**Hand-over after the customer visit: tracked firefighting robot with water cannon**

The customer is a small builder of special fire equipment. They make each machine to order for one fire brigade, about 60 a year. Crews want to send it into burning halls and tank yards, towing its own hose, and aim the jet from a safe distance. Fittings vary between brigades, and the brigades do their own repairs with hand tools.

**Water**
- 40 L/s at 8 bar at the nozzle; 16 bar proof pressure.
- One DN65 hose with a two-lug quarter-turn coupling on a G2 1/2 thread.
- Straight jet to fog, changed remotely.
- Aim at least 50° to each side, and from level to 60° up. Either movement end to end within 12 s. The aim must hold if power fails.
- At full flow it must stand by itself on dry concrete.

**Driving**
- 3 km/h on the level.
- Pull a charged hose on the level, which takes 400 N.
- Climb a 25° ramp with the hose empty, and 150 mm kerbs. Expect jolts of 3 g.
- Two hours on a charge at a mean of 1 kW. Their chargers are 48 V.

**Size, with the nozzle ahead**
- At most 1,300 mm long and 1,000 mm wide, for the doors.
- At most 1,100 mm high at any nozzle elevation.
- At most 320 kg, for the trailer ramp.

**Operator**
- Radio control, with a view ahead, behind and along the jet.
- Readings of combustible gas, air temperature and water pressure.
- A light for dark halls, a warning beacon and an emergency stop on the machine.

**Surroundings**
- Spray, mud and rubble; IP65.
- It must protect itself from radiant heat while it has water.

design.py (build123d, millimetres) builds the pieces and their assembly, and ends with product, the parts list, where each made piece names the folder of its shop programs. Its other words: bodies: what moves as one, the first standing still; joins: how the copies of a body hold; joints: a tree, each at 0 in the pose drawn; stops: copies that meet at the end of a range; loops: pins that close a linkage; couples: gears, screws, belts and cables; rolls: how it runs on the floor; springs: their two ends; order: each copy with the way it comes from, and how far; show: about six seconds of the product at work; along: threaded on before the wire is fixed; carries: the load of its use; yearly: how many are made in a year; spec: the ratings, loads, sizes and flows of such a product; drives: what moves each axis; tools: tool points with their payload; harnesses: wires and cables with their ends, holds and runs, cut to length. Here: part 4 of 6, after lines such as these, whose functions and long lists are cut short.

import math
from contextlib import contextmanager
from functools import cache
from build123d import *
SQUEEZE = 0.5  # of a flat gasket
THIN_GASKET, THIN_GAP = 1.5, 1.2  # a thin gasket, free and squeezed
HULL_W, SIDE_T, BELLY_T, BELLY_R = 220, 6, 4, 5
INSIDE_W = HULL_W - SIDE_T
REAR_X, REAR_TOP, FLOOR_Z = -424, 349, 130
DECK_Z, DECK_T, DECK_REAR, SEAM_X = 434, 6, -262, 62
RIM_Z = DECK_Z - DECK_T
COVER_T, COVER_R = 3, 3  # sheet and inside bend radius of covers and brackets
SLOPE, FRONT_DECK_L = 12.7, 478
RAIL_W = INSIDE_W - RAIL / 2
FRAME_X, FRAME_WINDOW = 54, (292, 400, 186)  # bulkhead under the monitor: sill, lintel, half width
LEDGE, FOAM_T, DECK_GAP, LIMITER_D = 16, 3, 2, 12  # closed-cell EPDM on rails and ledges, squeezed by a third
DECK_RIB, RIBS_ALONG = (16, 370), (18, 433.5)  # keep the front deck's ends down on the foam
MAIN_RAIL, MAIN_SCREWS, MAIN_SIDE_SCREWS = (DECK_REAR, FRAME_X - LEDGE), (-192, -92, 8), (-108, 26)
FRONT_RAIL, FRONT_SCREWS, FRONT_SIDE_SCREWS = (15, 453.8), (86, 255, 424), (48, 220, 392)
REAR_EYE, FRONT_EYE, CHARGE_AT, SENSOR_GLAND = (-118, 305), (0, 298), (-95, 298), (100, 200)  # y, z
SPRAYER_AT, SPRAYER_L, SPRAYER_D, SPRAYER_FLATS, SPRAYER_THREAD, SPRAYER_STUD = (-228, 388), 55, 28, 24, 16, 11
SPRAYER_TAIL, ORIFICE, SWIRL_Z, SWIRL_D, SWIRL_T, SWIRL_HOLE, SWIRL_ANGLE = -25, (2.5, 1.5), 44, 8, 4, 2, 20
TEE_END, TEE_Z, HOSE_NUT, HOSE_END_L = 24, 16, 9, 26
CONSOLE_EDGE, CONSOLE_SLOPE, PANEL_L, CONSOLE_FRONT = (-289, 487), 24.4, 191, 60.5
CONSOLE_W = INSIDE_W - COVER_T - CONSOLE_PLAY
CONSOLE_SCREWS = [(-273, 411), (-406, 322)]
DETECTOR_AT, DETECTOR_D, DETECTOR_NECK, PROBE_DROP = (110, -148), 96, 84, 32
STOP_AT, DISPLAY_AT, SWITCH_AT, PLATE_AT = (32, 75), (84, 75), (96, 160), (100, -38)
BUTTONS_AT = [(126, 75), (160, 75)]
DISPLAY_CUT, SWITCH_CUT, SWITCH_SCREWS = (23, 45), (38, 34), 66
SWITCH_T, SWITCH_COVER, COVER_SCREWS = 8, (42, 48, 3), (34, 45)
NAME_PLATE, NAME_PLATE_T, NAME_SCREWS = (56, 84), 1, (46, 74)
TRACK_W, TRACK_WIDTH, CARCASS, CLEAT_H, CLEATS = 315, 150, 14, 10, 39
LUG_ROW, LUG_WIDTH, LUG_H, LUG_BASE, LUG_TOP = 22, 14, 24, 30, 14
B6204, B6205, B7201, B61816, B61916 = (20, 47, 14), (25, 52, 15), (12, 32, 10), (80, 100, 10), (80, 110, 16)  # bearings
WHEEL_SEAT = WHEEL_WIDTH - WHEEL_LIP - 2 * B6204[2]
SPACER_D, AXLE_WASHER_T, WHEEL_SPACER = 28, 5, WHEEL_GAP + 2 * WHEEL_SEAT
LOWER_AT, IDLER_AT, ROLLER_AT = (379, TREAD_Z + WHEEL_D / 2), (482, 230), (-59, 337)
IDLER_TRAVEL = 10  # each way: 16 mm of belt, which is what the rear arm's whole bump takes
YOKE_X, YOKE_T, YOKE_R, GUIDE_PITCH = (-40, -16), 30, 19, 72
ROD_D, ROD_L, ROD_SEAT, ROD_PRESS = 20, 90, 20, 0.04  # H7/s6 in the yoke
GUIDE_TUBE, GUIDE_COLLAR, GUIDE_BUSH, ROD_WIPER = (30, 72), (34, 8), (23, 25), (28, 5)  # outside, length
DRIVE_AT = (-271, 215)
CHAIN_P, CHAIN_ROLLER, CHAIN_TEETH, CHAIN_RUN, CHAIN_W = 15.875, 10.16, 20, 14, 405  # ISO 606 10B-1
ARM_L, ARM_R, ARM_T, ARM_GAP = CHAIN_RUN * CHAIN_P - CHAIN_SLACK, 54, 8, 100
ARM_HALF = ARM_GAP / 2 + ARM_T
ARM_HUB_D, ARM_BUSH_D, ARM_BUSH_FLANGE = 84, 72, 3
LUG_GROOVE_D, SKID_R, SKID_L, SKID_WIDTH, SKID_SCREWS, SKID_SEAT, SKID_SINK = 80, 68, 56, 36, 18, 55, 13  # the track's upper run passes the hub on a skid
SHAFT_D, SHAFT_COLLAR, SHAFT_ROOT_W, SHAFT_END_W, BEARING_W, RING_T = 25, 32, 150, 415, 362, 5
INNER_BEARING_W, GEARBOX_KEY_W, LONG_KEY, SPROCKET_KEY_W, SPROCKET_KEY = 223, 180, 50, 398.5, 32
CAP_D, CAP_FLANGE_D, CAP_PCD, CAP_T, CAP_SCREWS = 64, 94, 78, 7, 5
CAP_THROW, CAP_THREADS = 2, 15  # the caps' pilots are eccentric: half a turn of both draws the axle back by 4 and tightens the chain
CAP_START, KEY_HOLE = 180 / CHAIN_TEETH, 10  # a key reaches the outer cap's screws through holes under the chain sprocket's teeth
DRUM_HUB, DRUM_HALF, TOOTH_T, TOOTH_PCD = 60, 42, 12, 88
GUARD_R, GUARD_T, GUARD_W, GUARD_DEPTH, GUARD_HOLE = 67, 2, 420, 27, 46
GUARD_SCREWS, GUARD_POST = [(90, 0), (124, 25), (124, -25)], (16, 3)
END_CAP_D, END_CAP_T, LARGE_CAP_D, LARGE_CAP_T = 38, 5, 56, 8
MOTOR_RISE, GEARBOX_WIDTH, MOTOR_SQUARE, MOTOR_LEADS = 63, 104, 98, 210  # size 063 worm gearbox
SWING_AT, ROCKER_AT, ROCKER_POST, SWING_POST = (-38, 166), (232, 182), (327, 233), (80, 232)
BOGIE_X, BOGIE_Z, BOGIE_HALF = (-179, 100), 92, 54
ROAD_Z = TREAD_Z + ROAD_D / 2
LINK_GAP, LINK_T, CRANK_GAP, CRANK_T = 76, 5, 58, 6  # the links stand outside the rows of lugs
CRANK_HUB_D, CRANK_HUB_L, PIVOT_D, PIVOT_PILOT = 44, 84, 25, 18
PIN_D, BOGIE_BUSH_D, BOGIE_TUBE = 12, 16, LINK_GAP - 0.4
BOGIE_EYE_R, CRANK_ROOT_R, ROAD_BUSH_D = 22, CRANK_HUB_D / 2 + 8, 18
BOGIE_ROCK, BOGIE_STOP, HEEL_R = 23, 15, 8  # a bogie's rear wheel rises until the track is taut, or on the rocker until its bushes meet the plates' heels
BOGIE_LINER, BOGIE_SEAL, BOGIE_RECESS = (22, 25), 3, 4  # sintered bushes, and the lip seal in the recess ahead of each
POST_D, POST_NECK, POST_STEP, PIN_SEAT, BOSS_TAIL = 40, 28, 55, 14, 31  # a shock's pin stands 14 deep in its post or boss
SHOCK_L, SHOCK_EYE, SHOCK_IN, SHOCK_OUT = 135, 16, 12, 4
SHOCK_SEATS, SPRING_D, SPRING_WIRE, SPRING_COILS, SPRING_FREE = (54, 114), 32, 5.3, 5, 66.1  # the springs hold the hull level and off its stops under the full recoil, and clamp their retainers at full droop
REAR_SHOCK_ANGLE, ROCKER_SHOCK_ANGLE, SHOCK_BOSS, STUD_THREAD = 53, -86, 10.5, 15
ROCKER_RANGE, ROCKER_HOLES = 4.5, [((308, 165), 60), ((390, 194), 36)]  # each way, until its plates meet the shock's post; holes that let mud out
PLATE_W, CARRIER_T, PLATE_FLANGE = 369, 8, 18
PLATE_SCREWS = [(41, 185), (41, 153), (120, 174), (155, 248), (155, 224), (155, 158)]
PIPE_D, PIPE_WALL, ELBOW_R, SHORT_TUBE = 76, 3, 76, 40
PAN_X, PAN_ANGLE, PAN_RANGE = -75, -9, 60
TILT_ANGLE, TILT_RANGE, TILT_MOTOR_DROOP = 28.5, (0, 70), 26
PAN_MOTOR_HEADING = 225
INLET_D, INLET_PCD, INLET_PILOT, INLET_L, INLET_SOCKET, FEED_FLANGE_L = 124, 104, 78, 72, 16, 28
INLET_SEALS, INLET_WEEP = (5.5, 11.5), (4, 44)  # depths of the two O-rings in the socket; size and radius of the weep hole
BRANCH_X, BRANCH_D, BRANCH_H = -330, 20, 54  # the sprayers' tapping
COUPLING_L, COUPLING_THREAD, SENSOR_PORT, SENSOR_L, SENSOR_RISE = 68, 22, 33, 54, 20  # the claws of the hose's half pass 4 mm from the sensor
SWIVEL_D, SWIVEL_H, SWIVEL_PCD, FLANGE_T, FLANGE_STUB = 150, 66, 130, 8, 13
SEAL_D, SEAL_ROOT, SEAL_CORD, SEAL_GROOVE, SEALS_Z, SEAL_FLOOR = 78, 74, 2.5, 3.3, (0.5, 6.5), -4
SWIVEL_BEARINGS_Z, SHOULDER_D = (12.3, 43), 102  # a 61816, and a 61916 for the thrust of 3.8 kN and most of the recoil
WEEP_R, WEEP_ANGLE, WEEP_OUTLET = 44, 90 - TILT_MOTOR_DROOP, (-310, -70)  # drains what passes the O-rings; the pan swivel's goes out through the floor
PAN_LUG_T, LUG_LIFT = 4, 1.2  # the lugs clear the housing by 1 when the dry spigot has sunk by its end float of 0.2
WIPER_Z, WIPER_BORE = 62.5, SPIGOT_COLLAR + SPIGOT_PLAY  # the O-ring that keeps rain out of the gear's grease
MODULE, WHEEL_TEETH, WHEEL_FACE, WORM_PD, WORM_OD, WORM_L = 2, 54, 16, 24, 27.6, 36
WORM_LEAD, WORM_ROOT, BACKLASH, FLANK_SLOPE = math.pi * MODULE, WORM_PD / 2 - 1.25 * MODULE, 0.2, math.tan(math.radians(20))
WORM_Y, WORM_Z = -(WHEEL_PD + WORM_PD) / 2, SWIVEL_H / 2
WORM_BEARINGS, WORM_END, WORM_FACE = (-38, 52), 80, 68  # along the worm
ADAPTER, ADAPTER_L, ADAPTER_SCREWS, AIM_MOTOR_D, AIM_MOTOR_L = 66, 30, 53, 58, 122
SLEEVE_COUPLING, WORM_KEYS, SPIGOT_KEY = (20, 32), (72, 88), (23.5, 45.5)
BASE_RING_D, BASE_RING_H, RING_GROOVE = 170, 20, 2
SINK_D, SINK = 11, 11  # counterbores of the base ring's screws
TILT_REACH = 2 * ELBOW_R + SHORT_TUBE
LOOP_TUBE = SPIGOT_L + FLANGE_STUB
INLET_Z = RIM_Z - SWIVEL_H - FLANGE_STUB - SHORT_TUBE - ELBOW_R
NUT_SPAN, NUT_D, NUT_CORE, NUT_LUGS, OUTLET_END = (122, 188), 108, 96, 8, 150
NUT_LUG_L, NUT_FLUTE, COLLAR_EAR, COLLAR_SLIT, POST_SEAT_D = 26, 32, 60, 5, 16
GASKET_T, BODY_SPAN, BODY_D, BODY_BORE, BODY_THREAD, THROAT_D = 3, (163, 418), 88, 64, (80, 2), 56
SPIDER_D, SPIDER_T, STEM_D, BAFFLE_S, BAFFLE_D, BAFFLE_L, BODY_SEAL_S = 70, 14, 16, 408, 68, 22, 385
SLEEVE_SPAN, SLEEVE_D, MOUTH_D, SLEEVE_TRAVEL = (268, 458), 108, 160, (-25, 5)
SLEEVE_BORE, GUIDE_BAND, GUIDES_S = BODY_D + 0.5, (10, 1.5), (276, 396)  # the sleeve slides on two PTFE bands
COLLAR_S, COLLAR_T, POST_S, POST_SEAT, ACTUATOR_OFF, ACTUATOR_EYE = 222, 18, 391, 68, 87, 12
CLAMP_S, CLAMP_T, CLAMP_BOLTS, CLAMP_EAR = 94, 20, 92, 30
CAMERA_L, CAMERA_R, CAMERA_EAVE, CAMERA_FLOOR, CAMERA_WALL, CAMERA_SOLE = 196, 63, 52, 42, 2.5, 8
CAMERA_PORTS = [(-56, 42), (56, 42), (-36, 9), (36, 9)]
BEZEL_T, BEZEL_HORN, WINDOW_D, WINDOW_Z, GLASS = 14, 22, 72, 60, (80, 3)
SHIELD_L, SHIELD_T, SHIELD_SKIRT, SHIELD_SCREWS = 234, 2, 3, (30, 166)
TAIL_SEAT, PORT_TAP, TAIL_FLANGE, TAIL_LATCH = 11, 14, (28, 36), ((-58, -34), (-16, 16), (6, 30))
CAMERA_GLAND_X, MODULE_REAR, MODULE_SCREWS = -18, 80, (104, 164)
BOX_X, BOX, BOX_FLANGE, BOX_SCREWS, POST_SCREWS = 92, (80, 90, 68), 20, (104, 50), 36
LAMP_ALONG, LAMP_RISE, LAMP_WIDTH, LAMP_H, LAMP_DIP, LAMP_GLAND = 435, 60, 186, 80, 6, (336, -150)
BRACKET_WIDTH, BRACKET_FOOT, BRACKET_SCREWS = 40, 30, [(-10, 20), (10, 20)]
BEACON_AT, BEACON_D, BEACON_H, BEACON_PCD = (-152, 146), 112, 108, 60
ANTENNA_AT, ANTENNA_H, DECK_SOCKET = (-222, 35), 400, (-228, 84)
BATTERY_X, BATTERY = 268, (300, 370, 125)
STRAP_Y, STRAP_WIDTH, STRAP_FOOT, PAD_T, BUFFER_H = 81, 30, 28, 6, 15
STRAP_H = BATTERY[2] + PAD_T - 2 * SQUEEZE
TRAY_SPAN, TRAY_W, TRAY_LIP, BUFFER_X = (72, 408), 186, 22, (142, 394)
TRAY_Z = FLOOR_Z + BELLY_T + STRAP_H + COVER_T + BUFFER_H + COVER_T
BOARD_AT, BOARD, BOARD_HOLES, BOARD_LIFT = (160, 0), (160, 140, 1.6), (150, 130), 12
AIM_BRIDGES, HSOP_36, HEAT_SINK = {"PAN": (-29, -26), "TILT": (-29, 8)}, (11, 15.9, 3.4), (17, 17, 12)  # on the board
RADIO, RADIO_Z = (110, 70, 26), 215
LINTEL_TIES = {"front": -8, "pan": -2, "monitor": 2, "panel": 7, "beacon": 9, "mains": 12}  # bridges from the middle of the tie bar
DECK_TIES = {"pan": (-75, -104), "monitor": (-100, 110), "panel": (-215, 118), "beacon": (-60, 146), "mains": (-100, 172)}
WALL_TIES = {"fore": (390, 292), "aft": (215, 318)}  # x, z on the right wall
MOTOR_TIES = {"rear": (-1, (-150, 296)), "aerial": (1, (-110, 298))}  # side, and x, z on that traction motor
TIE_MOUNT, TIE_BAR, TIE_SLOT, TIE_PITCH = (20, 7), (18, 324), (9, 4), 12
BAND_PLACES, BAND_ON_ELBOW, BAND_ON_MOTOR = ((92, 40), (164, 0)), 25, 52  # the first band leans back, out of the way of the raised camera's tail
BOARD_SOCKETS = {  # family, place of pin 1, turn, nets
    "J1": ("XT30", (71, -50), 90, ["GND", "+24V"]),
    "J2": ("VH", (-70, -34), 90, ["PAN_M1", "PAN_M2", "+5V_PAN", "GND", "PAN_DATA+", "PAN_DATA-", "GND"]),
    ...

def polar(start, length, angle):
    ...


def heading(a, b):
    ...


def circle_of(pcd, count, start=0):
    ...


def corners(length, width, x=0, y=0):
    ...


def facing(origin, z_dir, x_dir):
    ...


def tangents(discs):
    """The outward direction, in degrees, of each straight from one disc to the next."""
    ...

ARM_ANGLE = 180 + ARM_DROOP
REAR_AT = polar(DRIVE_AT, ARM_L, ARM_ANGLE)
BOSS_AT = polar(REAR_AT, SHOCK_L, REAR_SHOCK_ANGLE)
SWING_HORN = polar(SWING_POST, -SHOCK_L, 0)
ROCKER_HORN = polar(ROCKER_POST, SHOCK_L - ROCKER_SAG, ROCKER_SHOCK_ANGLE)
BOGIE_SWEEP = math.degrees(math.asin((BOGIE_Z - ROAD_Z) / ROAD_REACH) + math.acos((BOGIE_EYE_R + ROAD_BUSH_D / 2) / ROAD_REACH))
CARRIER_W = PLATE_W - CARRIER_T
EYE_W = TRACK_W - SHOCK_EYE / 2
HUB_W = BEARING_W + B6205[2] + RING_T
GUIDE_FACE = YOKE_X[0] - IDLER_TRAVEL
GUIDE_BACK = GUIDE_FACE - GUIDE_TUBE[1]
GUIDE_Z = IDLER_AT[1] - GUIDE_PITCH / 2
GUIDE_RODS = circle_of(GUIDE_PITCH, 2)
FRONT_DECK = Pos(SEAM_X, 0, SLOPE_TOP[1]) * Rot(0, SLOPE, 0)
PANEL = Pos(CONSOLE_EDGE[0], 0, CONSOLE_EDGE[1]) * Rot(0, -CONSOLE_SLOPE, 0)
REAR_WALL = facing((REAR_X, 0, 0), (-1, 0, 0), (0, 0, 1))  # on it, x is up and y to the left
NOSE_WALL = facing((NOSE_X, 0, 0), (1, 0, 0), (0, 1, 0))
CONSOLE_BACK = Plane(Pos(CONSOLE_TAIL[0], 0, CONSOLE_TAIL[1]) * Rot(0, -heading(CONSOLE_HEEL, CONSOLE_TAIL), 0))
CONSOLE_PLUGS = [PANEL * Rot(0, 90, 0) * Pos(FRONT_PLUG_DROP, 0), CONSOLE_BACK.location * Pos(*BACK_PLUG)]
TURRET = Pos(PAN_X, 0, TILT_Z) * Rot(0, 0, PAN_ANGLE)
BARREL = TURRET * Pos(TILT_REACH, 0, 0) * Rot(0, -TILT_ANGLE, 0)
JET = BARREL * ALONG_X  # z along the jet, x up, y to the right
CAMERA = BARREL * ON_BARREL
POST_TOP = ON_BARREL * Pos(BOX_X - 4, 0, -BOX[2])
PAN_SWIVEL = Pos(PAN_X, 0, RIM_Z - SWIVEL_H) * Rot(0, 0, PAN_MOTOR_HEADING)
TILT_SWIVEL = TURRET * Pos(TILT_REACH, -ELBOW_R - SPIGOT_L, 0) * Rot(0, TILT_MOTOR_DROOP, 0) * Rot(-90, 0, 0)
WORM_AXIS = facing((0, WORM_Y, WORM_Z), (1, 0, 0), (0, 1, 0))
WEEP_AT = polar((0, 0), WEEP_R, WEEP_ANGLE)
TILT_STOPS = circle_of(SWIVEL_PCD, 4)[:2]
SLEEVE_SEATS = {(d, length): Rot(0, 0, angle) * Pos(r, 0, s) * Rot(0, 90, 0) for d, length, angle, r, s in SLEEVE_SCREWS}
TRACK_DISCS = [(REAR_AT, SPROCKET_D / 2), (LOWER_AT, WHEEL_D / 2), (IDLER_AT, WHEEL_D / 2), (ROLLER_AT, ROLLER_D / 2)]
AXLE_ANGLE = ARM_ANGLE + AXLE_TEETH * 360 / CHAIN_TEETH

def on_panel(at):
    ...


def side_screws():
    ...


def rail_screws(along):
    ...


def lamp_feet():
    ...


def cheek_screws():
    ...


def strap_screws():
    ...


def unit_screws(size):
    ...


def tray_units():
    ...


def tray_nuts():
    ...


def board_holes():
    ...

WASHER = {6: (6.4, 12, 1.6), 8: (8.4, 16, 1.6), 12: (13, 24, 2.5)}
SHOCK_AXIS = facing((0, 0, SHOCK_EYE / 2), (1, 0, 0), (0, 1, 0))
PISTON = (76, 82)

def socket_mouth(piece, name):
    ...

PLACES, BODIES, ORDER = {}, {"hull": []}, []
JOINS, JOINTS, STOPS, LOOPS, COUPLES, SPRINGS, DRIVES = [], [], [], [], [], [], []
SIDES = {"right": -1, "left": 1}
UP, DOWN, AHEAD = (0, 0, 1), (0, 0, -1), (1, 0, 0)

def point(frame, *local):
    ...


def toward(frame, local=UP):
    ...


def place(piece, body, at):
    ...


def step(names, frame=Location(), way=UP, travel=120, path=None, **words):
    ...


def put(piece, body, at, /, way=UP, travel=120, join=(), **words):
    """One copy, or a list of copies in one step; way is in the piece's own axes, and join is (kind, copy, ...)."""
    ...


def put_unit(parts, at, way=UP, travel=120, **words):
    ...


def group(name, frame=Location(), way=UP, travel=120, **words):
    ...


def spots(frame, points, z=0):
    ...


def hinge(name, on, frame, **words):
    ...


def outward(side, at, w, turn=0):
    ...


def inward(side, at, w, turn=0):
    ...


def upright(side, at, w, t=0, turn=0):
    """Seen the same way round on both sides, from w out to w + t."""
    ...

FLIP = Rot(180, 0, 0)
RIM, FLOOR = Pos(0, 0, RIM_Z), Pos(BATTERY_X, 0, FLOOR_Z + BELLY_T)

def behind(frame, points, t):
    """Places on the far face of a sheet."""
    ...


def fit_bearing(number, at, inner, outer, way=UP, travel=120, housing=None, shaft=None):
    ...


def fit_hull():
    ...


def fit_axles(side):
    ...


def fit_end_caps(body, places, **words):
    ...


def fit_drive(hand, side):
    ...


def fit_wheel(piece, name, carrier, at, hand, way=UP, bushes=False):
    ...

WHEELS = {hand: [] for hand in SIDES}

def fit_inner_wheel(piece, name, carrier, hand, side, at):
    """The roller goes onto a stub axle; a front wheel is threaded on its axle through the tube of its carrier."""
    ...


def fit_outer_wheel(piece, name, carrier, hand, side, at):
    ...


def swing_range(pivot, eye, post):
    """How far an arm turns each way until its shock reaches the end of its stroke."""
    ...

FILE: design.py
def fit_shock(arm, side, pivot, eye, post, w, path):
    body, plunger = f"{arm} shock", f"{arm} shock rod"
    at = upright(side, eye, w, SHOCK_EYE, heading(eye, post))
    middle, sag = at * Pos(0, 0, SHOCK_EYE / 2), round(SHOCK_L - math.dist(eye, post))
    pushed, stroke = at * Pos(-sag, 0, 0), [sag - SHOCK_IN, sag + SHOCK_OUT]
    with group(body, path=path):
        parts = [place("Shock body", body, at), place("Shock rod", plunger, pushed)]
        step(parts)
        spring = put("Rocker spring" if sag else "Shock spring", "hull", at * SHOCK_AXIS.offset(SHOCK_SEATS[0]).location, travel=150)  # it rides between the shock's two bodies
        put("Spring retainer", plunger, pushed, (0, -1, 0))
    leans = sorted(heading(polar(pivot, math.dist(pivot, eye), heading(pivot, eye) + turn), post) - heading(eye, post) - turn for turn in swing_range(pivot, eye, post))
    hinge(body, arm, middle, range=[round(leans[0] - 0.1, 2), round(leans[1] + 0.1, 2)])
    JOINTS.append({"name": plunger, "type": "slide", "on": body, "moves": plunger, "at": point(middle, PISTON[0] - sag, 0, 0), "axis": toward(at, AHEAD), "range": stroke})
    STOPS.extend({"joint": plunger, "at": end, "between": parts} for end in stroke)
    LOOPS.append({"between": [plunger, "hull"], "at": point(middle, SHOCK_L - sag, 0, 0), "axis": toward(at)})
    SPRINGS.append({"copy": spring, "from": [body, point(middle, SHOCK_SEATS[0], 0, 0)], "to": [plunger, point(middle, SHOCK_SEATS[1] - sag, 0, 0)]})


def fit_bogie(name, crank, tube, hand, side, x, pivot, plate, heel):
    pin, axles = (x, BOGIE_Z), [(x - BOGIE_HALF, ROAD_Z), (x + BOGIE_HALF, ROAD_Z)]

    def bolt(places):
        put("Bolt M10x100", name, [outward(side, at, TRACK_W + LINK_GAP / 2 + LINK_T) for at in places])
        put("Lock nut M10", name, [inward(side, at, TRACK_W - LINK_GAP / 2 - LINK_T) for at in places])

    ends = [outward(side, pin, TRACK_W), inward(side, pin, TRACK_W)]
    for end in ends:
        put("Bogie liner", crank, end * Pos(0, 0, BOGIE_TUBE / 2 - BOGIE_RECESS - BOGIE_LINER[1]), join=("press", tube))
    put("Bogie bush", name, outward(side, pin, TRACK_W - LINK_GAP / 2))
    for end in ends:
        put("Bogie seal", crank, end * Pos(0, 0, BOGIE_TUBE / 2 - BOGIE_RECESS), join=("press", tube))
    with group(name, way=DOWN):
        put("Bogie link", name, upright(side, pin, TRACK_W - LINK_GAP / 2 - LINK_T, LINK_T))
        for end, at in zip(("rear", "front"), axles):
            fit_wheel("Road wheel", f"{name} {end} wheel", name, outward(side, at, TRACK_W - WHEEL_SEAT - B6204[2]), hand, bushes=True)
        put("Bogie link", name, upright(side, pin, TRACK_W + LINK_GAP / 2, LINK_T), (0, 0, -side))
        bolt(axles)
    bolt([pin])
    ahead = round(BOGIE_SWEEP + tangents([(pin, BOGIE_EYE_R), (pivot, CRANK_ROOT_R)])[0], 2)
    hinge(name, crank, upright(side, pin, TRACK_W), range=[-BOGIE_STOP if heel else -BOGIE_ROCK, ahead], holds_by="load")
    rear, _, front, _ = (copy for copy in BODIES[name] if copy.startswith("Road bush"))
    STOPS.append({"joint": name, "at": ahead, "between": [plate, front]})
    if heel:
        STOPS.append({"joint": name, "at": -BOGIE_STOP, "between": [plate, rear]})


def on_guide(side, along):
    """z points ahead along the tensioner's spring, and x up."""
    return facing((IDLER_AT[0] + along, side * TRACK_W, GUIDE_Z), AHEAD, UP).location


def fit_guide(rocker, side, plates):
    back = on_guide(side, GUIDE_BACK)
    with group(f"{rocker} guide", back, travel=160):
        front = put("Guide plate", rocker, on_guide(side, GUIDE_FACE - GUIDE_COLLAR[1] - CRANK_T), join=("weld", *plates))
        tubes = put("Guide tube", rocker, spots(back, GUIDE_RODS), join=("weld", front))
        rear = put("Spring plate", rocker, back * Pos(0, 0, -CRANK_T), DOWN, join=("weld", *tubes, *plates))
        put("Spring pin", rocker, back, join=("weld", rear))
    return tubes


def fit_tensioner(rocker, hand, side, tubes):
    name, wiper, yoke_at = f"{hand} tensioner", GUIDE_FACE - ROD_WIPER[1] - 1, on_guide(side, YOKE_X[0])
    for tube, at in zip(tubes, GUIDE_RODS):
        for piece, along in (("Guide bush", wiper - 2 * GUIDE_BUSH[1]), ("Guide bush", wiper - GUIDE_BUSH[1]), ("Rod wiper", wiper)):
            put(piece, rocker, on_guide(side, along) * Pos(*at), join=("press", tube))
    spring = put("Idler spring", rocker, on_guide(side, GUIDE_BACK), travel=160)
    with group(name, yoke_at):
        yoke = put("Idler yoke", name, upright(side, IDLER_AT, TRACK_W))
        put("Wheel spacer", name, outward(side, IDLER_AT, TRACK_W - WHEEL_SPACER / 2), join=("weld", yoke))
        put("Guide rod", name, spots(yoke_at, GUIDE_RODS, ROD_SEAT - ROD_L), DOWN, join=("press", yoke))
    nut = put("Lock nut M12", rocker, on_guide(side, YOKE_X[1] + IDLER_TRAVEL))
    # The belt holds it against the spring. A hard pull in reverse seats the yoke; the 16 mm of belt that this frees can't lift a lug out of its pocket.
    JOINTS.append({"name": name, "type": "slide", "on": rocker, "moves": name, "at": point(on_guide(side, wiper - GUIDE_BUSH[1]), *GUIDE_RODS[0], 0), "axis": list(AHEAD),
                   "range": [-IDLER_TRAVEL, IDLER_TRAVEL], "holds_by": "load"})
    STOPS.extend({"joint": name, "at": end, "between": [yoke, stop]} for end, stop in ((-IDLER_TRAVEL, tubes[0]), (IDLER_TRAVEL, nut)))
    SPRINGS.append({"copy": spring, "from": [rocker, point(on_guide(side, GUIDE_BACK), 0, 0, 0)], "to": [name, point(yoke_at, 0, 0, 0)]})
    fit_inner_wheel("Front wheel", "idler", name, hand, side, IDLER_AT)


def fit_crank(hand, side, kind, pivot, horn, post, bogie_x):
    name, hub = f"{hand} {kind.lower()}", outward(side, pivot, TRACK_W)
    ends = [-ROCKER_RANGE, ROCKER_RANGE] if kind == "Rocker" else swing_range(pivot, horn, post)
    hinge(name, "hull", upright(side, pivot, TRACK_W), range=ends, holds_by="load")  # the robot's weight against the shock's spring
    with group(name, hub, travel=220):
        with group(f"{name} weldment"):
            tubes = [put("Crank hub", name, hub * Pos(0, 0, -CRANK_HUB_L / 2))]
            plates = [put(f"{kind} plate", name, upright(side, pivot, w, CRANK_T), (0, 0, way * side), join=("weld", *tubes)) for w, way in ((TRACK_W - CRANK_GAP / 2 - CRANK_T, 1), (TRACK_W + CRANK_GAP / 2, -1))]
            eye = put("Bogie tube", name, outward(side, (bogie_x, BOGIE_Z), TRACK_W - BOGIE_TUBE / 2), join=("weld", *plates))
            if kind == "Rocker":
                put("Wheel spacer", name, outward(side, LOWER_AT, TRACK_W - WHEEL_SPACER / 2), join=("weld", *plates))
                guides = fit_guide(name, side, plates)
        for end in (hub, hub * FLIP):
            put("Pivot bush", name, end * Pos(0, 0, CRANK_HUB_L / 2), join=("press", *tubes))
        fit_bogie(f"{name} bogie", name, eye, hand, side, bogie_x, pivot, plates[0], heel=kind == "Rocker")
        fit_shock(name, side, pivot, horn, post, EYE_W, [(0, 0, 200)])
        put("Eye spacer", name, [upright(side, horn, w, (CRANK_GAP - SHOCK_EYE) / 2 - 0.1) for w in (TRACK_W - CRANK_GAP / 2, TRACK_W + SHOCK_EYE / 2 + 0.1)], (-1, 0, 0), 50)
        seat = outward(side, horn, TRACK_W - CRANK_GAP / 2 - CRANK_T)
        put("Shoulder screw 12x70", name, seat)
        put("Lock nut M10", name, seat * FLIP)
        if kind == "Rocker":
            fit_inner_wheel("Front wheel", "front wheel", name, hand, side, LOWER_AT)
            fit_tensioner(name, hand, side, guides)
    if kind == "Rocker":
        put("Post extension", "hull", outward(side, post, EYE_W))
        STOPS.extend({"joint": name, "at": end, "between": [plates[0], f"Shock post-{3 + side}"]} for end in ends)
    else:
        put("Shoulder screw 12x30", "hull", outward(side, post, EYE_W - PIN_SEAT))


def fit_arm(hand, side):
    arm, axle = f"{hand} arm", f"{hand} sprocket"
    hub, rear = outward(side, DRIVE_AT, TRACK_W, ARM_ANGLE), outward(side, REAR_AT, TRACK_W, ARM_ANGLE)
    keyed, skid = outward(side, REAR_AT, TRACK_W, AXLE_ANGLE), upright(side, DRIVE_AT, TRACK_W, turn=tangents(TRACK_DISCS)[-1])
    hinge(arm, "hull", upright(side, DRIVE_AT, TRACK_W), range=swing_range(DRIVE_AT, REAR_AT, BOSS_AT), holds_by="load")
    hinge(axle, arm, upright(side, REAR_AT, TRACK_W) * FLIP)
    fit_shock(arm, side, DRIVE_AT, REAR_AT, BOSS_AT, HULL_W + SHOCK_BOSS, [(0, side * 200, 0)])
    put("Shoulder screw 12x30", "hull", outward(side, BOSS_AT, HULL_W + SHOCK_BOSS - PIN_SEAT))
    with group(arm, hub, travel=220):
        with group(f"{arm} weldment"):
            tube = put("Arm hub", arm, skid)
            for end in (hub, hub * FLIP):
                put("Arm plate", arm, end * Pos(0, 0, ARM_GAP / 2), join=("weld", tube))
        for end in (hub, hub * FLIP):
            put("Arm bush", arm, end * Pos(0, 0, ARM_HALF), join=("press", tube))
            put("Arm seal", arm, end * Pos(0, 0, ARM_HALF))
        put("Grease nipple", arm, skid * Plane.XZ.offset(ARM_HUB_D / 2 + 1).location)
        put("Track skid", arm, skid, AHEAD)
        for piece, lift in (("Washer M6", 0), ("Cap screw M6x20", WASHER[6][2])):
            put(piece, arm, spots(skid * Plane.YZ.location, circle_of(SKID_SCREWS, 2, 90), SKID_SEAT + lift))
        with group(axle, rear, AHEAD, 200):
            drum, rings = put("Sprocket drum", axle, keyed), []
            for end in (keyed, keyed * FLIP):
                rings.append(put("Sprocket ring", axle, end * Pos(0, 0, LUG_ROW - 1)))
                put("Button screw M8x25", axle, spots(end, circle_of(TOOTH_PCD, 3, 60), LUG_ROW - 1 + TOOTH_T))
        with group(f"{hand} rear axle", rear, DOWN, 200):
            spindle = put("Rear axle", axle, keyed * Pos(0, 0, -TRACK_W))
            put("Long key", axle, keyed * Pos(SHAFT_D / 2 - 4, 0, 0), AHEAD)
            fit_bearing(6205, rear * FLIP * Pos(0, 0, BEARING_W - TRACK_W), axle, arm, shaft=spindle)
        put("Shaft ring", axle, rear * Pos(0, 0, DRUM_HALF))
        with group(f"{hand} outer cap", rear):
            cap = put("Outer cap", arm, rear * Pos(0, 0, ARM_HALF))
            fit_bearing(6205, rear * Pos(0, 0, BEARING_W - TRACK_W), axle, arm, DOWN, housing=cap, shaft=spindle)
            put("Shaft circlip", arm, rear * Pos(0, 0, BEARING_W - TRACK_W) * FLIP, join=("snap", cap))
        put("Inner cap", arm, rear * FLIP * Pos(0, 0, ARM_HALF))
        for end in (rear, rear * FLIP):
            put("Button screw M6x16", arm, spots(end * Pos(CAP_THROW, 0), circle_of(CAP_PCD, CAP_SCREWS, CAP_START), ARM_HALF + CAP_T))
    put("Arm circlip", "hull", hub * Pos(0, 0, ARM_HALF + ARM_BUSH_FLANGE + 0.3), join=("snap", f"Trunnion-{1 + (side > 0)}"))
    put("Lock nut M10", arm, inward(side, REAR_AT, HULL_W + SHOCK_BOSS))
    return [drum, *rings]


def fit_chain(hand, side):
    arm, sprockets = f"{hand} arm", []
    for body, at, turn in ((f"{hand} sprocket", REAR_AT, AXLE_ANGLE), (f"{hand} drive", DRIVE_AT, ARM_ANGLE)):
        axis = outward(side, at, 0, turn)
        put("Shaft ring", body, axis * Pos(0, 0, HUB_W - RING_T))
        put("Sprocket key", body, axis * Pos(SHAFT_D / 2 - 4, 0, SPROCKET_KEY_W), path=[(5, 0, 0), (0, 0, 80)])
        sprockets.append(put("Chain sprocket", body, axis * Pos(0, 0, CHAIN_W)))
        fit_end_caps(body, [axis * Pos(0, 0, SHAFT_END_W)])
    chain = put("Chain", arm, axis * Pos(0, 0, CHAIN_W), in_place="wound")
    COUPLES.append({"follows": f"{hand} sprocket", "drive": f"{hand} drive", "between": sprockets, "belt": chain})
    lid = axis * Pos(0, 0, GUARD_W)
    with group(f"{hand} chain guard", lid):  # TIG welded
        face = put("Guard face", arm, lid)
        put("Guard post", arm, spots(axis, GUARD_SCREWS, TRACK_W + ARM_HALF), DOWN, join=("weld", face))
        for half in (lid, lid * Pos(ARM_L, 0, 0) * Rot(0, 0, 180)):
            put("Guard band", arm, half * Pos(0, 0, -GUARD_DEPTH), DOWN, join=("weld", face))
    put("Cap screw M8x60", arm, spots(lid, GUARD_SCREWS, GUARD_T))


def fit_track_unit(hand, side):
    fit_crank(hand, side, "Swing", SWING_AT, SWING_HORN, SWING_POST, BOGIE_X[0])
    fit_crank(hand, side, "Rocker", ROCKER_AT, ROCKER_HORN, ROCKER_POST, BOGIE_X[1])
    fit_inner_wheel("Top roller", "roller", "hull", hand, side, ROLLER_AT)
    sprocket = fit_arm(hand, side)
    track = put("Track", "hull", upright(side, (0, 0), TRACK_W), in_place="wound")
    fit_outer_wheel("Top roller", "roller", "hull", hand, side, ROLLER_AT)
    fit_outer_wheel("Front wheel", "idler", f"{hand} tensioner", hand, side, IDLER_AT)
    fit_outer_wheel("Front wheel", "front wheel", f"{hand} rocker", hand, side, LOWER_AT)
    COUPLES.extend({"follows": name, "drive": f"{hand} sprocket", "between": [disc, sprocket[k % 3]], "belt": track} for k, (name, disc) in enumerate(WHEELS[hand]))
    put("Carrier", "hull", upright(side, (0, 0), CARRIER_W, CARRIER_T), (0, 0, -side))
    fit_end_caps("hull", [outward(side, at, PLATE_W) for at in (SWING_AT, ROCKER_POST)])
    put("Large cap", "hull", outward(side, ROCKER_AT, PLATE_W))
    put("Countersunk screw M10x25", "hull", outward(side, ROCKER_AT, PLATE_W + LARGE_CAP_T))
    put(f"{hand.title()} plate", "hull", upright(side, (0, 0), PLATE_W), (0, 0, -side))
    put("Cap screw M8x12", "hull", [outward(side, at, PLATE_W + COVER_T) for at in PLATE_SCREWS])
    fit_chain(hand, side)


def fit_feed_pipe():
    riser = facing((PAN_X, 0, INLET_Z + ELBOW_R), DOWN, (-1, 0, 0)).location
    with group("feed pipe", way=DOWN):
        with group("feed weldment"):  # TIG welded with a gas purge
            flange = put("Swivel flange", "hull", PAN_SWIVEL)
            last = put("Short tube", "hull", riser * Pos(0, 0, -SHORT_TUBE), join=("weld", flange))
            last = put("Elbow", "hull", riser, join=("weld", last))
            last = put("Feed tube", "hull", INLET * Pos(0, 0, REAR_X - PAN_X + ELBOW_R), join=("weld", last))
            put("Branch boss", "hull", Pos(BRANCH_X, 0, INLET_Z + BRANCH_H - 20), join=("weld", last))
            put("Feed flange", "hull", INLET * Pos(0, 0, -BELLY_T) * FLIP, DOWN, join=("weld", last))
        fit_bearing(61816, PAN_SWIVEL * Pos(0, 0, SWIVEL_BEARINGS_Z[0]), "pan", "hull", housing=flange)
        put("Weep nipple", "hull", PAN_SWIVEL * Pos(*WEEP_AT, -FLANGE_T) * FLIP, travel=30)
        put("Hose tee", "hull", Pos(BRANCH_X, 0, INLET_Z + BRANCH_H))
    fit_flange_bolts("hull", PAN_SWIVEL, (0, 1, 0))


def fit_inlet():
    with group("inlet neck", INLET):
        put("Inlet neck", "hull", INLET)
        for depth in INLET_SEALS:
            put("Swivel seal", "hull", INLET * Pos(0, 0, -BELLY_T - depth), DOWN)
    put("Cap screw M8x30", "hull", spots(INLET, circle_of(INLET_PCD, 4, 45), 10))
    put("Gasket", "hull", INLET * Pos(0, 0, INLET_L))
    put_unit([("Hose coupling", "hull"), ("Coupling seal", "hull")], COUPLING)
    put("Pressure sensor", "hull", PRESSURE_PORT)
    for hand, side in SIDES.items():
        wall = outward(side, SPRAYER_AT, HULL_W)
        with group(f"{hand} sprayer", wall):
            sprayer = put("Sprayer", "hull", wall)
            put("Swirl disc", "hull", wall * Pos(0, 0, SWIRL_Z), DOWN, join=("press", sprayer))
        put("Hose end", "hull", Pos(BRANCH_X, side * TEE_END, INLET_Z + BRANCH_H + TEE_Z) * Rot(-90 * side, 0, 0), travel=30)
        put("Hose end", "hull", wall * Pos(0, 0, SPRAYER_TAIL) * FLIP, travel=30)


INLET = REAR_WALL.location * Pos(INLET_Z, 0, 0)
COUPLING = INLET * Pos(0, 0, INLET_L - COUPLING_THREAD) * Rot(0, 0, -SENSOR_RISE)
PRESSURE_PORT = COUPLING * Pos(0, 49, SENSOR_PORT) * Rot(-90, 0, 0)
TRAY = Pos(0, 0, TRAY_Z)
RADIO_SEAT = facing((FRAME_X, 0, RADIO_Z), (-1, 0, 0), (0, -1, 0)).location


def fit_electrics():
    straps = [(0, -STRAP_Y), (0, STRAP_Y)]
    put("Weep nipple", "hull", Pos(*WEEP_OUTLET, FLOOR_Z + BELLY_T), travel=320)
    put("Hull camera", "hull", REAR_WALL.location * Pos(*REAR_EYE[::-1]))
    put("Hull camera", "hull", NOSE_WALL.location * Pos(*FRONT_EYE))
    put("Tie mount", "hull", [inward(-1, at, INSIDE_W) for at in WALL_TIES.values()], join=("glue", "Hull side-1"))
    for k, (side, at) in enumerate(MOTOR_TIES.values(), 1):
        put("Tie mount", "hull", inward(side, at, INSIDE_W - (GEARBOX_WIDTH + MOTOR_SQUARE) / 2), join=("glue", f"Traction motor-{k}"))
    put("Battery", "hull", FLOOR, travel=320)
    mounts, studs = [(x - BATTERY_X, 0) for x in BUFFER_X], corners(strap_screws(), 2 * STRAP_Y)
    for hand, at in zip(SIDES, spots(FLOOR, straps)):
        with group(f"{hand} battery strap", travel=320):
            strap, crown = put("Battery strap", "hull", at), at * Pos(0, 0, STRAP_H + COVER_T)
            put("Battery pad", "hull", at * Pos(0, 0, BATTERY[2]), DOWN, 140, join=("glue", strap))
            put("Buffer", "hull", spots(crown, mounts))
            put("Button screw M4x6", "hull", behind(crown, mounts, COVER_T), travel=140)
    put("Washer M6", "hull", spots(FLOOR, studs, COVER_T), travel=320)
    put("Lock nut M6", "hull", spots(FLOOR, studs, COVER_T + WASHER[6][2]), travel=320)
    with group("tray", path=[(0, 0, 10), (10, 0, 0), (0, 0, 190)]):
        tray = put("Electronics tray", "hull", TRAY * Pos(0, 0, -COVER_T))
        for d, points in tray_nuts().items():
            put(f"Clinch nut M{d}", "hull", behind(TRAY, points, COVER_T), join=("press", tray))
    put("Button screw M4x6", "hull", spots(TRAY, [(x, y) for x in BUFFER_X for _, y in straps]), travel=200)
    for piece, (size, at) in zip(("Traction driver", "Traction driver", "Contactor", "Fuse block", "Converter"), tray_units()):
        put(piece, "hull", TRAY * Pos(*at), travel=200)
        put("Cap screw M4x8", "hull", spots(TRAY * Pos(*at), unit_screws(size), 3), travel=200)
    board = TRAY * Pos(*BOARD_AT)
    put("Standoff", "hull", spots(board, board_holes()), travel=200)
    with group("controller", travel=200):
        card = put("Controller board", "hull", board * Pos(0, 0, BOARD_LIFT))
        for seat in spots(board, AIM_BRIDGES.values(), BOARD_LIFT + BOARD[2]):
            chip = put("Aim bridge", "hull", seat, join=("solder", card))
            put("Heat sink", "hull", seat * Pos(0, 0, HSOP_36[2]), join=("glue", chip))
    put("Button screw M3x6", "hull", spots(board, board_holes(), BOARD_LIFT + BOARD[2]), travel=200)
    put("Small gland", "hull", REAR_WALL.location * Pos(*SENSOR_GLAND[::-1]))
    put("Charging socket", "hull", NOSE_WALL.location * Pos(*CHARGE_AT))


def fit_rails():
    seats = {"Main": (RIM * Pos(0, 0, -DECK_GAP), MAIN_SCREWS), "Front": (FRONT_DECK * Pos(0, 0, -DECK_GAP), FRONT_SCREWS)}
    for k, side in enumerate(SIDES.values(), 1):
        for deck, (seat, _) in seats.items():
            put(f"{deck} rail", "hull", seat * Pos(0, side * RAIL_W, 0), join=("glue", f"Hull side-{k}"))  # bedded in sealant; the screws carry it
        put("Button screw M8x25", "hull", [outward(side, at, HULL_W) for at in side_screws()], travel=220)
    for deck, (seat, screws) in seats.items():
        put(f"{deck} gasket", "hull", seat, join=("glue", f"{deck} rail-1", f"{deck} rail-2"))
        put("Limiter", "hull", spots(seat, rail_screws(screws)))


def fit_swivel(name, fixed, at, spigot):
    """Housing, wheel, worm and motor, built up on the spigot."""
    keyed, axis, worm_body = at * Rot(0, 0, -90), at * WORM_AXIS.location, f"{name} worm"
    put("Sleeve seal", name, at * Pos(0, 0, WIPER_Z), DOWN)
    with group(f"{name} housing", at, DOWN):  # packed with grease
        put("Worm housing", fixed, at)
        fit_bearing(7201, axis * Pos(0, 0, WORM_BEARINGS[0]), worm_body, fixed)  # the two 7201 slide in by hand, face to face
        fit_bearing(61916, at * Pos(0, 0, SWIVEL_BEARINGS_Z[1]), name, fixed, DOWN, shaft=spigot)  # driven onto the spigot by its inner ring
        if name == "tilt":
            put("Cap screw M8x16", fixed, spots(at, TILT_STOPS, SWIVEL_H))
    put("Spigot key", name, keyed * Pos(B61816[0] / 2 - 3.5, 0, sum(SPIGOT_KEY) / 2), path=[(5, 0, 0), (0, 0, -80)])
    gear = put("Worm wheel", name, keyed * Pos(0, 0, WORM_Z), DOWN)
    put("Spigot circlip", name, keyed * Pos(0, 0, WORM_Z - WHEEL_FACE / 2 - 2.5), DOWN, join=("snap", spigot))
    for z in SEALS_Z[::-1]:
        put("Swivel seal", name, at * Pos(0, 0, z), DOWN)
    worm = put("Worm", worm_body, axis, lead=WORM_LEAD, at=point(axis, 0, 0, 0))
    fit_bearing(7201, axis * Pos(0, 0, WORM_BEARINGS[1]), worm_body, fixed)
    put("Worm key", worm_body, axis * Pos(B7201[0] / 2 - 2.5, 0, WORM_KEYS[0]), path=[(3, 0, 0), (0, 0, 60)])
    put("Shaft coupling", worm_body, axis * Pos(0, 0, WORM_BEARINGS[1] + B7201[2] + 1))
    put("Motor adapter", fixed, axis * Pos(0, 0, WORM_FACE))
    seat = axis * Pos(0, 0, WORM_FACE + ADAPTER_L)
    with group(f"{name} motor", seat):
        motor, _, spindle = put_unit([("Aim motor", fixed), ("Aim motor cap", fixed), ("Aim motor shaft", worm_body)], seat)
        put("Worm key", worm_body, axis * Pos(B7201[0] / 2 - 2.5, 0, WORM_KEYS[1]), AHEAD)
    put("Cap screw M5x45", fixed, spots(seat, corners(ADAPTER_SCREWS, ADAPTER_SCREWS), 6), travel=180)
    hinge(worm_body, fixed, axis)
    COUPLES.append({"follows": worm_body, "drive": name, "ratio": -WHEEL_TEETH if name == "pan" else WHEEL_TEETH, "between": [worm, gear]})
    # 6 N m at 110 rpm, 54:1, 31 % efficient; the bridge limits the current to 5.6 A, which gives 7.8 N m, and the worm locks itself.
    # Tilt asks 41 N m for weight and water, 23 for seals and bearings under recoil, and 3 to speed up.
    DRIVES.append({"joint": name, "by": [motor, spindle], "rated": 100, "peak": 130, "speed": 12 if name == "pan" else 8})


def fit_flange_bolts(body, swivel, clear):
    """They come in sideways, past the pipe."""
    for at in spots(swivel * FLIP, circle_of(SWIVEL_PCD, 4), FLANGE_T):
        aside = Vector(clear) * math.copysign(200, (at.position - swivel.position).dot(Vector(clear)))
        step([place("Bolt M8x20", body, at)], path=[toward(at, (0, 0, 22)), aside])

def fit_nozzle():
    put("Nozzle gasket", "tilt", JET * Pos(0, 0, OUTLET_END))
    put("Nozzle nut", "tilt", JET)
    put("Nozzle gasket", "tilt", JET * Pos(0, 0, BODY_SPAN[0] - GASKET_T + SQUEEZE))
    with group("nozzle body", JET):
        body = put("Nozzle body", "tilt", JET)
        put("Spider", "tilt", JET * Pos(0, 0, BODY_SPAN[0]), DOWN)
        put("Stem", "tilt", JET, travel=300)
        put("Cap screw M8x30", "tilt", JET * Pos(0, 0, BODY_SPAN[0]) * FLIP)
        put("Baffle", "tilt", JET * Pos(0, 0, BAFFLE_S))
        put("Cap screw M8x40", "tilt", JET * Pos(0, 0, BAFFLE_S + BAFFLE_L))
    collar = JET * Pos(0, 0, COLLAR_S)
    put("Actuator collar", "tilt", collar, travel=260, join=("clamp", body))
    put("Cap screw M6x35", "tilt", collar * Pos(-COLLAR_EAR, 18, COLLAR_T / 2) * Rot(-90, 0, 0), travel=45)
    put("Sleeve seal", "tilt", JET * Pos(0, 0, BODY_SEAL_S))
    put("Guide band", "tilt", [JET * Pos(0, 0, s) for s in GUIDES_S], in_place="opened")
    with group("nozzle sleeve", JET, travel=220):
        put("Nozzle sleeve", "spray", JET)
        for (d, length), head in SLEEVE_SEATS.items():
            put(f"Set screw M{d}x{length}", "spray", JET * head)
    seats = [(body, JET * Pos(0, POST_SEAT, s) * Rot(-90, 0, 0)) for body, s in (("tilt", COLLAR_S + COLLAR_T / 2), ("spray", POST_S))]
    for body, seat in seats:
        put("Sleeve post", body, seat)
    unit = put_unit([("Actuator", "tilt"), ("Actuator rod", "spray")], ACTUATOR, (0, 1, 0), 200)
    for body, seat in seats:
        top = seat * Pos(0, 0, ACTUATOR_OFF + ACTUATOR_EYE / 2 - POST_SEAT)
        put("Washer M8", body, top)
        put("Cap screw M8x40", body, top * Pos(0, 0, WASHER[8][2]))
    JOINTS.append({"name": "spray", "type": "slide", "on": "tilt", "moves": "spray", "at": point(JET, 0, 0, BODY_SEAL_S), "axis": toward(JET), "range": list(SLEEVE_TRAVEL)})
    # The O-ring's drag of 230 N and the bands' friction ask 270 N.
    DRIVES.append({"joint": "spray", "by": unit, "rated": 500, "peak": 750, "speed": 6})


ACTUATOR = JET * Pos(0, ACTUATOR_OFF, 0)
CAMERA_GLAND = CAMERA * Pos(CAMERA_GLAND_X, 0, 0) * FLIP


def fit_camera():
    box, front, back = CAMERA * Pos(BOX_X, 0, -BOX[2]), CAMERA * Plane.YZ.offset(CAMERA_L).location, CAMERA * facing((0, 0, 0), (-1, 0, 0), (0, -1, 0)).location
    with group("camera", JET, AHEAD, 200):
        post = put("Camera post", "tilt", JET)
        riser = put("Camera box", "tilt", box)
        put("Tie mount", "tilt", box * Pos(0, -BOX[1] / 2, 18) * Rot(90, 0, 0), join=("glue", riser))
        put("Cap screw M6x16", "tilt", spots(BARREL * POST_TOP, circle_of(POST_SCREWS, 2, 90), COVER_T))
        with group("camera housing", CAMERA):
            put("Camera body", "tilt", CAMERA)
            put("Camera module", "tilt", CAMERA, AHEAD, 160)
            put("Button screw M4x16", "tilt", spots(CAMERA * FLIP, [(x, 0) for x in MODULE_SCREWS]))
            for end in (front, back):
                put("Camera gasket", "tilt", end * Pos(0, 0, -THIN_GAP))
            put("Camera glass", "tilt", front * Pos(0, WINDOW_Z, 0), join=("glue", "Camera bezel-1"))
            put("Camera bezel", "tilt", CAMERA * Pos(CAMERA_L, 0, 0), AHEAD)
            put("Button screw M4x20", "tilt", spots(front, CAMERA_PORTS, BEZEL_T - 3))
            with group("camera tail", CAMERA, (-1, 0, 0)):
                put("Camera tail", "tilt", CAMERA)
                put("Gland nut", "tilt", CAMERA * Pos(CAMERA_GLAND_X, 0, COVER_T), path=[(0, 0, 30), (60, 0, 0)])
                put("Small gland", "tilt", CAMERA_GLAND)
            put("Button screw M4x20", "tilt", spots(back, CAMERA_PORTS, TAIL_SEAT))
            put("Sunshield", "tilt", CAMERA)
            put("Button screw M3x6", "tilt", spots(CAMERA, [(x, 0) for x in SHIELD_SCREWS], CAMERA_EAVE + CAMERA_R + SHIELD_T))
        put("Cap screw M5x10", "tilt", behind(CAMERA, corners(*BOX_SCREWS, BOX_X), COVER_T), travel=180)
    put("Clamp cap", "tilt", JET * Pos(0, 0, CLAMP_S), (-1, 0, 0), join=("clamp", "Outlet pipe-1"))
    JOINS.append([post, "Outlet pipe-1", "clamp"])
    put("Cap screw M6x45", "tilt", spots(JET * facing((-CLAMP_EAR, 0, CLAMP_S + CLAMP_T / 2), (-1, 0, 0), UP).location, circle_of(CLAMP_BOLTS, 2, 90)))


DECK = Pos(0, 0, DECK_Z)


def fit_monitor():
    on_loop = lambda origin, z_dir, x_dir: TURRET * facing(origin, z_dir, x_dir).location
    right, left, far = (0, -1, 0), (0, 1, 0), -2 * ELBOW_R - LOOP_TUBE
    on_collar = Pos(0, 0, SWIVEL_H + LUG_LIFT)
    hinge("pan", "hull", PAN_SWIVEL * Pos(0, 0, WORM_Z), range=[-PAN_RANGE - PAN_ANGLE, PAN_RANGE - PAN_ANGLE])
    hinge("tilt", "pan", TILT_SWIVEL * Pos(0, 0, WORM_Z) * FLIP, range=[end - TILT_ANGLE for end in TILT_RANGE])
    with group("monitor", travel=360):
        with group("pipe loop"):  # TIG welded with a gas purge, then polished
            spigot = last = put("Spigot", "pan", PAN_SWIVEL * Rot(0, 0, -90))
            put("Pan lug", "pan", PAN_SWIVEL * on_collar * Rot(0, 0, PAN_ANGLE - PAN_MOTOR_HEADING), AHEAD, join=("weld", spigot))
            for piece, at in (("Elbow", on_loop((0, 0, -ELBOW_R), UP, right)), ("Loop tube", on_loop((0, -ELBOW_R, 0), right, AHEAD)), ("Elbow", on_loop((0, far + ELBOW_R, 0), right, AHEAD)),
                              ("Short tube", on_loop((ELBOW_R, far, 0), AHEAD, left)), ("Elbow", on_loop((TILT_REACH - ELBOW_R, far, 0), AHEAD, left)), ("Swivel flange", TILT_SWIVEL)):
                last = put(piece, "pan", at, join=("weld", last))
        fit_bearing(61816, TILT_SWIVEL * Pos(0, 0, SWIVEL_BEARINGS_Z[0]), "tilt", "pan", housing=last)
        with group("tilt swivel", TILT_SWIVEL, travel=260):
            with group("barrel"):
                tilt_spigot = put("Spigot", "tilt", TILT_SWIVEL * Rot(0, 0, -90))
                put("Tilt lug", "tilt", TILT_SWIVEL * on_collar * Rot(0, 0, 45 + sum(TILT_RANGE) / 2 - TILT_ANGLE), AHEAD, join=("weld", tilt_spigot))
                last = put("Elbow", "tilt", BARREL * facing((0, -ELBOW_R, 0), left, AHEAD).location, join=("weld", tilt_spigot))
                put("Outlet pipe", "tilt", JET, join=("weld", last))
            fit_swivel("tilt", "pan", TILT_SWIVEL, tilt_spigot)
        fit_flange_bolts("pan", TILT_SWIVEL, UP)
        fit_nozzle()
        fit_camera()
        for turn in (90, 270):
            put("Base ring", "hull", PAN_SWIVEL * Pos(0, 0, SWIVEL_H + DECK_T) * Rot(0, 0, turn), (0, 1, 0))
        with group("main deck", way=DOWN, travel=520):
            deck = put("Main deck", "hull", RIM)
            put("Tie mount", "hull", [Pos(*at, RIM_Z) * FLIP for at in DECK_TIES.values()], join=("glue", deck))
            base, dome, guard = put_unit([(f"Beacon {part}", "hull") for part in ("base", "dome", "guard")], DECK * Pos(*BEACON_AT))
            JOINS.extend([[dome, base, "glue"], [guard, base, "press"]])
            put("Button screw M6x16", "hull", spots(DECK * Pos(*BEACON_AT) * FLIP, circle_of(BEACON_PCD, 2), DECK_T))
            put("Antenna", "hull", DECK * Pos(*ANTENNA_AT))
            put("Deck socket", "hull", DECK * Pos(*DECK_SOCKET))
        fit_swivel("pan", "hull", PAN_SWIVEL, spigot)
        put("Cap screw M6x90", "hull", spots(PAN_SWIVEL * FLIP, circle_of(SWIVEL_PCD, 4, 45), -SINK))
        for at in spots(PAN_SWIVEL, circle_of(SWIVEL_PCD, 4, 45), SWIVEL_H + DECK_T + BASE_RING_H):
            step([place("Lock nut M6", "hull", at)], path=[(0, 0, 10), (-100, 0, 0) if at.position.Y < -PIPE_D / 2 else (0, 0, 60)])  # one lies under the pipe
        fit_feed_pipe()
    fit_deck_screws(DECK, MAIN_SCREWS)
    for y, lean in BAND_PLACES:
        put("Pipe band", "pan", on_loop((0, -y, 0), right, UP) * Rot(0, 0, lean), in_place="opened", join=("clamp", "Loop tube-1"))
    bend = polar((TILT_REACH - ELBOW_R, far + ELBOW_R), ELBOW_R, BAND_ON_ELBOW - 90)
    put("Pipe band", "pan", on_loop((*bend, 0), (*polar((0, 0), 1, BAND_ON_ELBOW), 0), UP), in_place="opened", join=("clamp", "Elbow-3"))
    put("Motor band", "pan", PLACES["Aim motor"][0] * Pos(0, 0, BAND_ON_MOTOR) * Rot(0, 0, 180), in_place="opened", join=("clamp", "Aim motor-1"))


def fit_deck_screws(deck, along):
    for side in SIDES.values():
        points, path = [(x, side * RAIL_W) for x in along], [(0, 0, 22), (0, side * 300, 0)]
        put("Cup washer", "hull", spots(deck, points), path=path)
        put("Cap screw M6x20", "hull", spots(deck, points, WASHER[6][2]), path=path)


def fit_console():
    put("Console seal", "hull", Pos(DECK_REAR, 0, RIM_Z) * Rot(0, -90, 0), AHEAD, join=("glue", "Main deck-1"))
    put("Console seal", "hull", Pos(REAR_X, 0, REAR_TOP), join=("glue", "Belly-1"))
    with group("console", travel=260):  # its cheeks lap the walls on a film of non-setting sealant, which has no join
        with group("console weldment"):
            hood = put("Console", "hull", Location())
            tabs = put("Console tab", "hull", [upright(side, CONSOLE_EDGE, CONSOLE_W - COVER_T, COVER_T, CONSOLE_SLOPE) for side in SIDES.values()], (0, -1, 0), join=("weld", hood))
        put("Clinch nut M4", "hull", behind(on_panel(SWITCH_AT), circle_of(SWITCH_SCREWS, 2), COVER_T), join=("press", hood))
        for side, tab in zip(SIDES.values(), tabs):
            put("Clinch nut M5", "hull", [inward(side, at, CONSOLE_W - COVER_T) for at in cheek_screws()], path=[(0, 0, 15), (90, -side * 200, 0)], join=("press", tab))
        put("Detector seal", "hull", CONSOLE_BACK.location * Pos(-PROBE_DROP - 1, DETECTOR_AT[1], -COVER_T) * FLIP, travel=40, join=("glue", hood))
        detector = on_panel(DETECTOR_AT)
        put("Detector gasket", "hull", detector * Pos(0, 0, -COVER_T) * FLIP, join=("glue", hood))
        put_unit([("Gas detector", "hull"), ("Detector display", "hull")], detector, DOWN)
        put("Detector ring", "hull", detector)
        put("Detector head", "hull", detector * facing((-62, 0, -PROBE_DROP), (-1, 0, 0), UP).location)
        put("Heat probe", "hull", CONSOLE_BACK.location * Pos(-PROBE_DROP, 0, 0))
        button = put_unit([("Stop body", "hull"), ("Stop head", "stop")], on_panel(STOP_AT))
        JOINTS.append({"name": "stop", "type": "slide", "on": "hull", "moves": "stop", "at": point(on_panel(STOP_AT), 0, 0, 12), "axis": toward(PANEL, DOWN), "range": [0, 5]})  # latches inside the unit
        put("Stop contacts", "hull", on_panel(STOP_AT), DOWN)
        put("Push button", "hull", [on_panel(at) for at in BUTTONS_AT])
        put("Button nut", "hull", [on_panel(at) * Pos(0, 0, -COVER_T) * FLIP for at in BUTTONS_AT])
        put("Pressure display", "hull", on_panel(DISPLAY_AT), join=("glue", hood))  # bedded in sealant
        put("Switch gasket", "hull", on_panel(SWITCH_AT))
        put("Main switch", "hull", on_panel(SWITCH_AT) * Pos(0, 0, THIN_GAP))
        put("Button screw M3x6", "hull", spots(on_panel(SWITCH_AT), corners(*COVER_SCREWS), THIN_GAP + SWITCH_T))
        put("Button screw M4x16", "hull", spots(on_panel(SWITCH_AT), circle_of(SWITCH_SCREWS, 2), THIN_GAP + SWITCH_T))
        for at in CONSOLE_PLUGS:
            put("Button screw M4x6", "hull", at, travel=40)
        put("Name plate", "hull", on_panel(PLATE_AT))
        put("Button screw M3x6", "hull", spots(on_panel(PLATE_AT), corners(*NAME_SCREWS), 1))
        for side in SIDES.values():
            cheek = put("Console cheek", "hull", upright(side, (0, 0), CONSOLE_W, COVER_T), (0, 0, -side), join=("glue", hood))  # bedded in sealant
            put("Clinch nut M6", "hull", [inward(side, at, CONSOLE_W) for at in CONSOLE_SCREWS], travel=20, join=("press", cheek))
            put("Button screw M5x8", "hull", [outward(side, at, CONSOLE_W + COVER_T) for at in cheek_screws()])
    for side in SIDES.values():
        put("Cap screw M6x16", "hull", [outward(side, at, HULL_W) for at in CONSOLE_SCREWS])


LAMP = FRONT_DECK * Pos(LAMP_ALONG, 0, COVER_T + LAMP_RISE) * Rot(0, LAMP_DIP - SLOPE, 0)


def fit_front_deck():
    with group("front deck", FRONT_DECK, path=[(0, 0, DECK_RIB[0] + 2), (600, 0, 0)]):
        deck = put("Front deck", "hull", FRONT_DECK)
        put("Deck rib", "hull", [FRONT_DECK * Pos(along, 0, 0) * Rot(0, 90, 0) for along in RIBS_ALONG], AHEAD, join=("weld", deck))
        put("Lamp bracket", "hull", [FRONT_DECK * foot for foot in lamp_feet()])
        put("Button screw M6x16", "hull", [at for foot in lamp_feet() for at in spots(FRONT_DECK * foot, BRACKET_SCREWS, COVER_T)])
        put("Lock nut M6", "hull", [at for foot in lamp_feet() for at in behind(FRONT_DECK * foot, BRACKET_SCREWS, COVER_T)])
        lamp, _, lens = put_unit([(piece, "hull") for piece in ("Lamp", "Lamp reflector", "Lamp lens")], LAMP)
        JOINS.append([lens, lamp, "glue"])
        for side in SIDES.values():
            put("Cap screw M8x16", "hull", LAMP * Rot(-90 * side, 0, 0) * Pos(0, 0, LAMP_WIDTH / 2 + COVER_T))
        put("Small gland", "hull", FRONT_DECK * Pos(*LAMP_GLAND, COVER_T))
        put("Gland nut", "hull", FRONT_DECK * Pos(*LAMP_GLAND) * FLIP)
    fit_deck_screws(FRONT_DECK * Pos(0, 0, COVER_T), FRONT_SCREWS)


def fit_robot():
    fit_hull()
    for side in SIDES.values():
        fit_axles(side)
    put("Radio", "hull", RADIO_SEAT, path=[(0, 0, 40), (0, 280, 0)])
    put("Cap screw M4x8", "hull", spots(RADIO_SEAT, unit_screws(RADIO), 3))
    for hand, side in SIDES.items():
        fit_drive(hand, side)
    fit_rails()
    for hand, side in SIDES.items():
        fit_track_unit(hand, side)
    fit_electrics()
    fit_monitor()
    fit_inlet()
    fit_console()
    fit_front_deck()


fit_robot()


# ================================================================ Wiring inside the hull
#
# Rails
#   48 V, 60 A    battery > keyed plug, pulled to isolate the robot > fuse block
#   48 V, 2 x 27 A  a 40 A fuse > a pole of the contactor > 10 mm2 > a traction driver, which takes 55 A for 5 s
#   48 V, 10 A    10 A fuse > main switch > converter; and on through the stop button to the contactor's coil, whose return the controller switches at J11
#   24 V, 15 A    converter > controller board; the stop button's second contact drops the relay that feeds its H-bridges
#                 fuses on the board guard the thin cables: 5 A for each aim motor, 3 A for the lights, 0.5 A for the panel
#   12 V, 2 A     board > radio > the two hull cameras;   3.3 V, 0.5 A: board > logic
#   12 V and 5 V, 0.5 A   the monitor's camera and each encoder have a short-circuit-proof regulator of their own
# Loads
#   traction motor, its Hall sensors and brake   its driver; harnesses "Right motor", "Left motor"; commands by "Right bus", "Left bus"
#   pan motor, 4.3 A, and its encoder            H-bridge and RS-485 transceiver at J2; "Pan motor"
#   tilt motor, 4.3 A, and its encoder           H-bridge and RS-485 transceiver at J3; "Deck", "Monitor"
#   nozzle actuator, 1 A                         H-bridge at J4; "Deck", "Monitor"
#   lamp, 1.5 A, and beacon, 0.2 A               switches at J5 and J6; "Lamp", "Beacon"
#   gas detector, pressure loop, probe, buttons  inputs at J8; "Panel"
#   cameras and aerial                           radio; "Deck", "Monitor", "Front camera", "Rear camera", "Aerial"

COLOURS = ["red", "black", "brown", "blue", "white", "green", "yellow"]


def place_of(copy):
    piece, number = copy.rsplit("-", 1)
    return PLACES[piece][int(number) - 1]


def terminal(copy, by, at, out=DOWN, row=(0, 1, 0), **words):
    frame = place_of(copy)
    return {"on": copy, "by": by, "at": point(frame, *at), "out": toward(frame, out), "row": toward(frame, row), **words}


def socket(copy, name, by="ferrule", **words):
    mouth = Plane(socket_mouth(copy.rsplit("-", 1)[0], name))
    return terminal(copy, by, mouth.origin, mouth.z_dir, mouth.x_dir, **words)


def on_board(ref, **words):
    return {"board": "Controller board-1", "ref": ref, "keyed": "by pin count, label and reach", **words}


def held(copy, at=(0, 0, 6)):
    return {"by": copy, "at": point(place_of(copy), *at), "along": toward(place_of(copy))}


def tied(copy, at, along=AHEAD):
    return {"tie": copy, "at": point(place_of(copy), *at), "along": toward(place_of(copy), along)}


def on_mount(name, d):
    number = [*WALL_TIES, *MOTOR_TIES, "box", *DECK_TIES].index(name) + 1
    return tied(f"Tie mount-{number}", (0, 0, TIE_MOUNT[1] + d / 2 + 0.2)) | ({"after": ON_BENCH} if name in ("pan", "monitor", "beacon") else {})


def at_lintel(name, d):
    return tied("Tie bar-1", (0, LINTEL_TIES[name] * TIE_PITCH, -d / 2 - 0.2))


def pair(plus, a, b, size, amps):
    return [[plus, f"{a}.1", f"{b}.1", f"{size} red", amps], ["GND", f"{a}.2", f"{b}.2", f"{size} black", amps]]


def cable(kind, d, a, b, nets, amps, first=(1, 1)):
    """The first two cores carry the load; first is the pin of the first core at each end."""
    return {"kind": kind, "d": d, "from": a, "to": b, "cores": [[net, *(str(pin + k) for pin in first), COLOURS[k], amps if k < 2 else 0.02] for k, net in enumerate(nets)]}


def aim_cables(a, b, ref):
    """A motor and its encoder have a screened cable each. The screens are earthed at pin 7 on the board, and pass the deck by its socket's shell."""
    return [cable("2x0.5 screened robot cable", 5.2, a, b, nets_at(ref, 2), 4.3), cable("4x0.34 screened twisted-pair robot cable", 5.2, a, b, nets_at(ref, 6)[2:], 0.1, (3, 3))]


def nets_at(ref, count=None):
    return BOARD_SOCKETS[ref][3][:count]


def harness(name, after, ends, runs, holds=(), **conductors):
    HARNESSES.append({"name": name, "after": after, "ends": ends, "holds": dict(holds), "runs": runs, **conductors})


HARNESSES = []
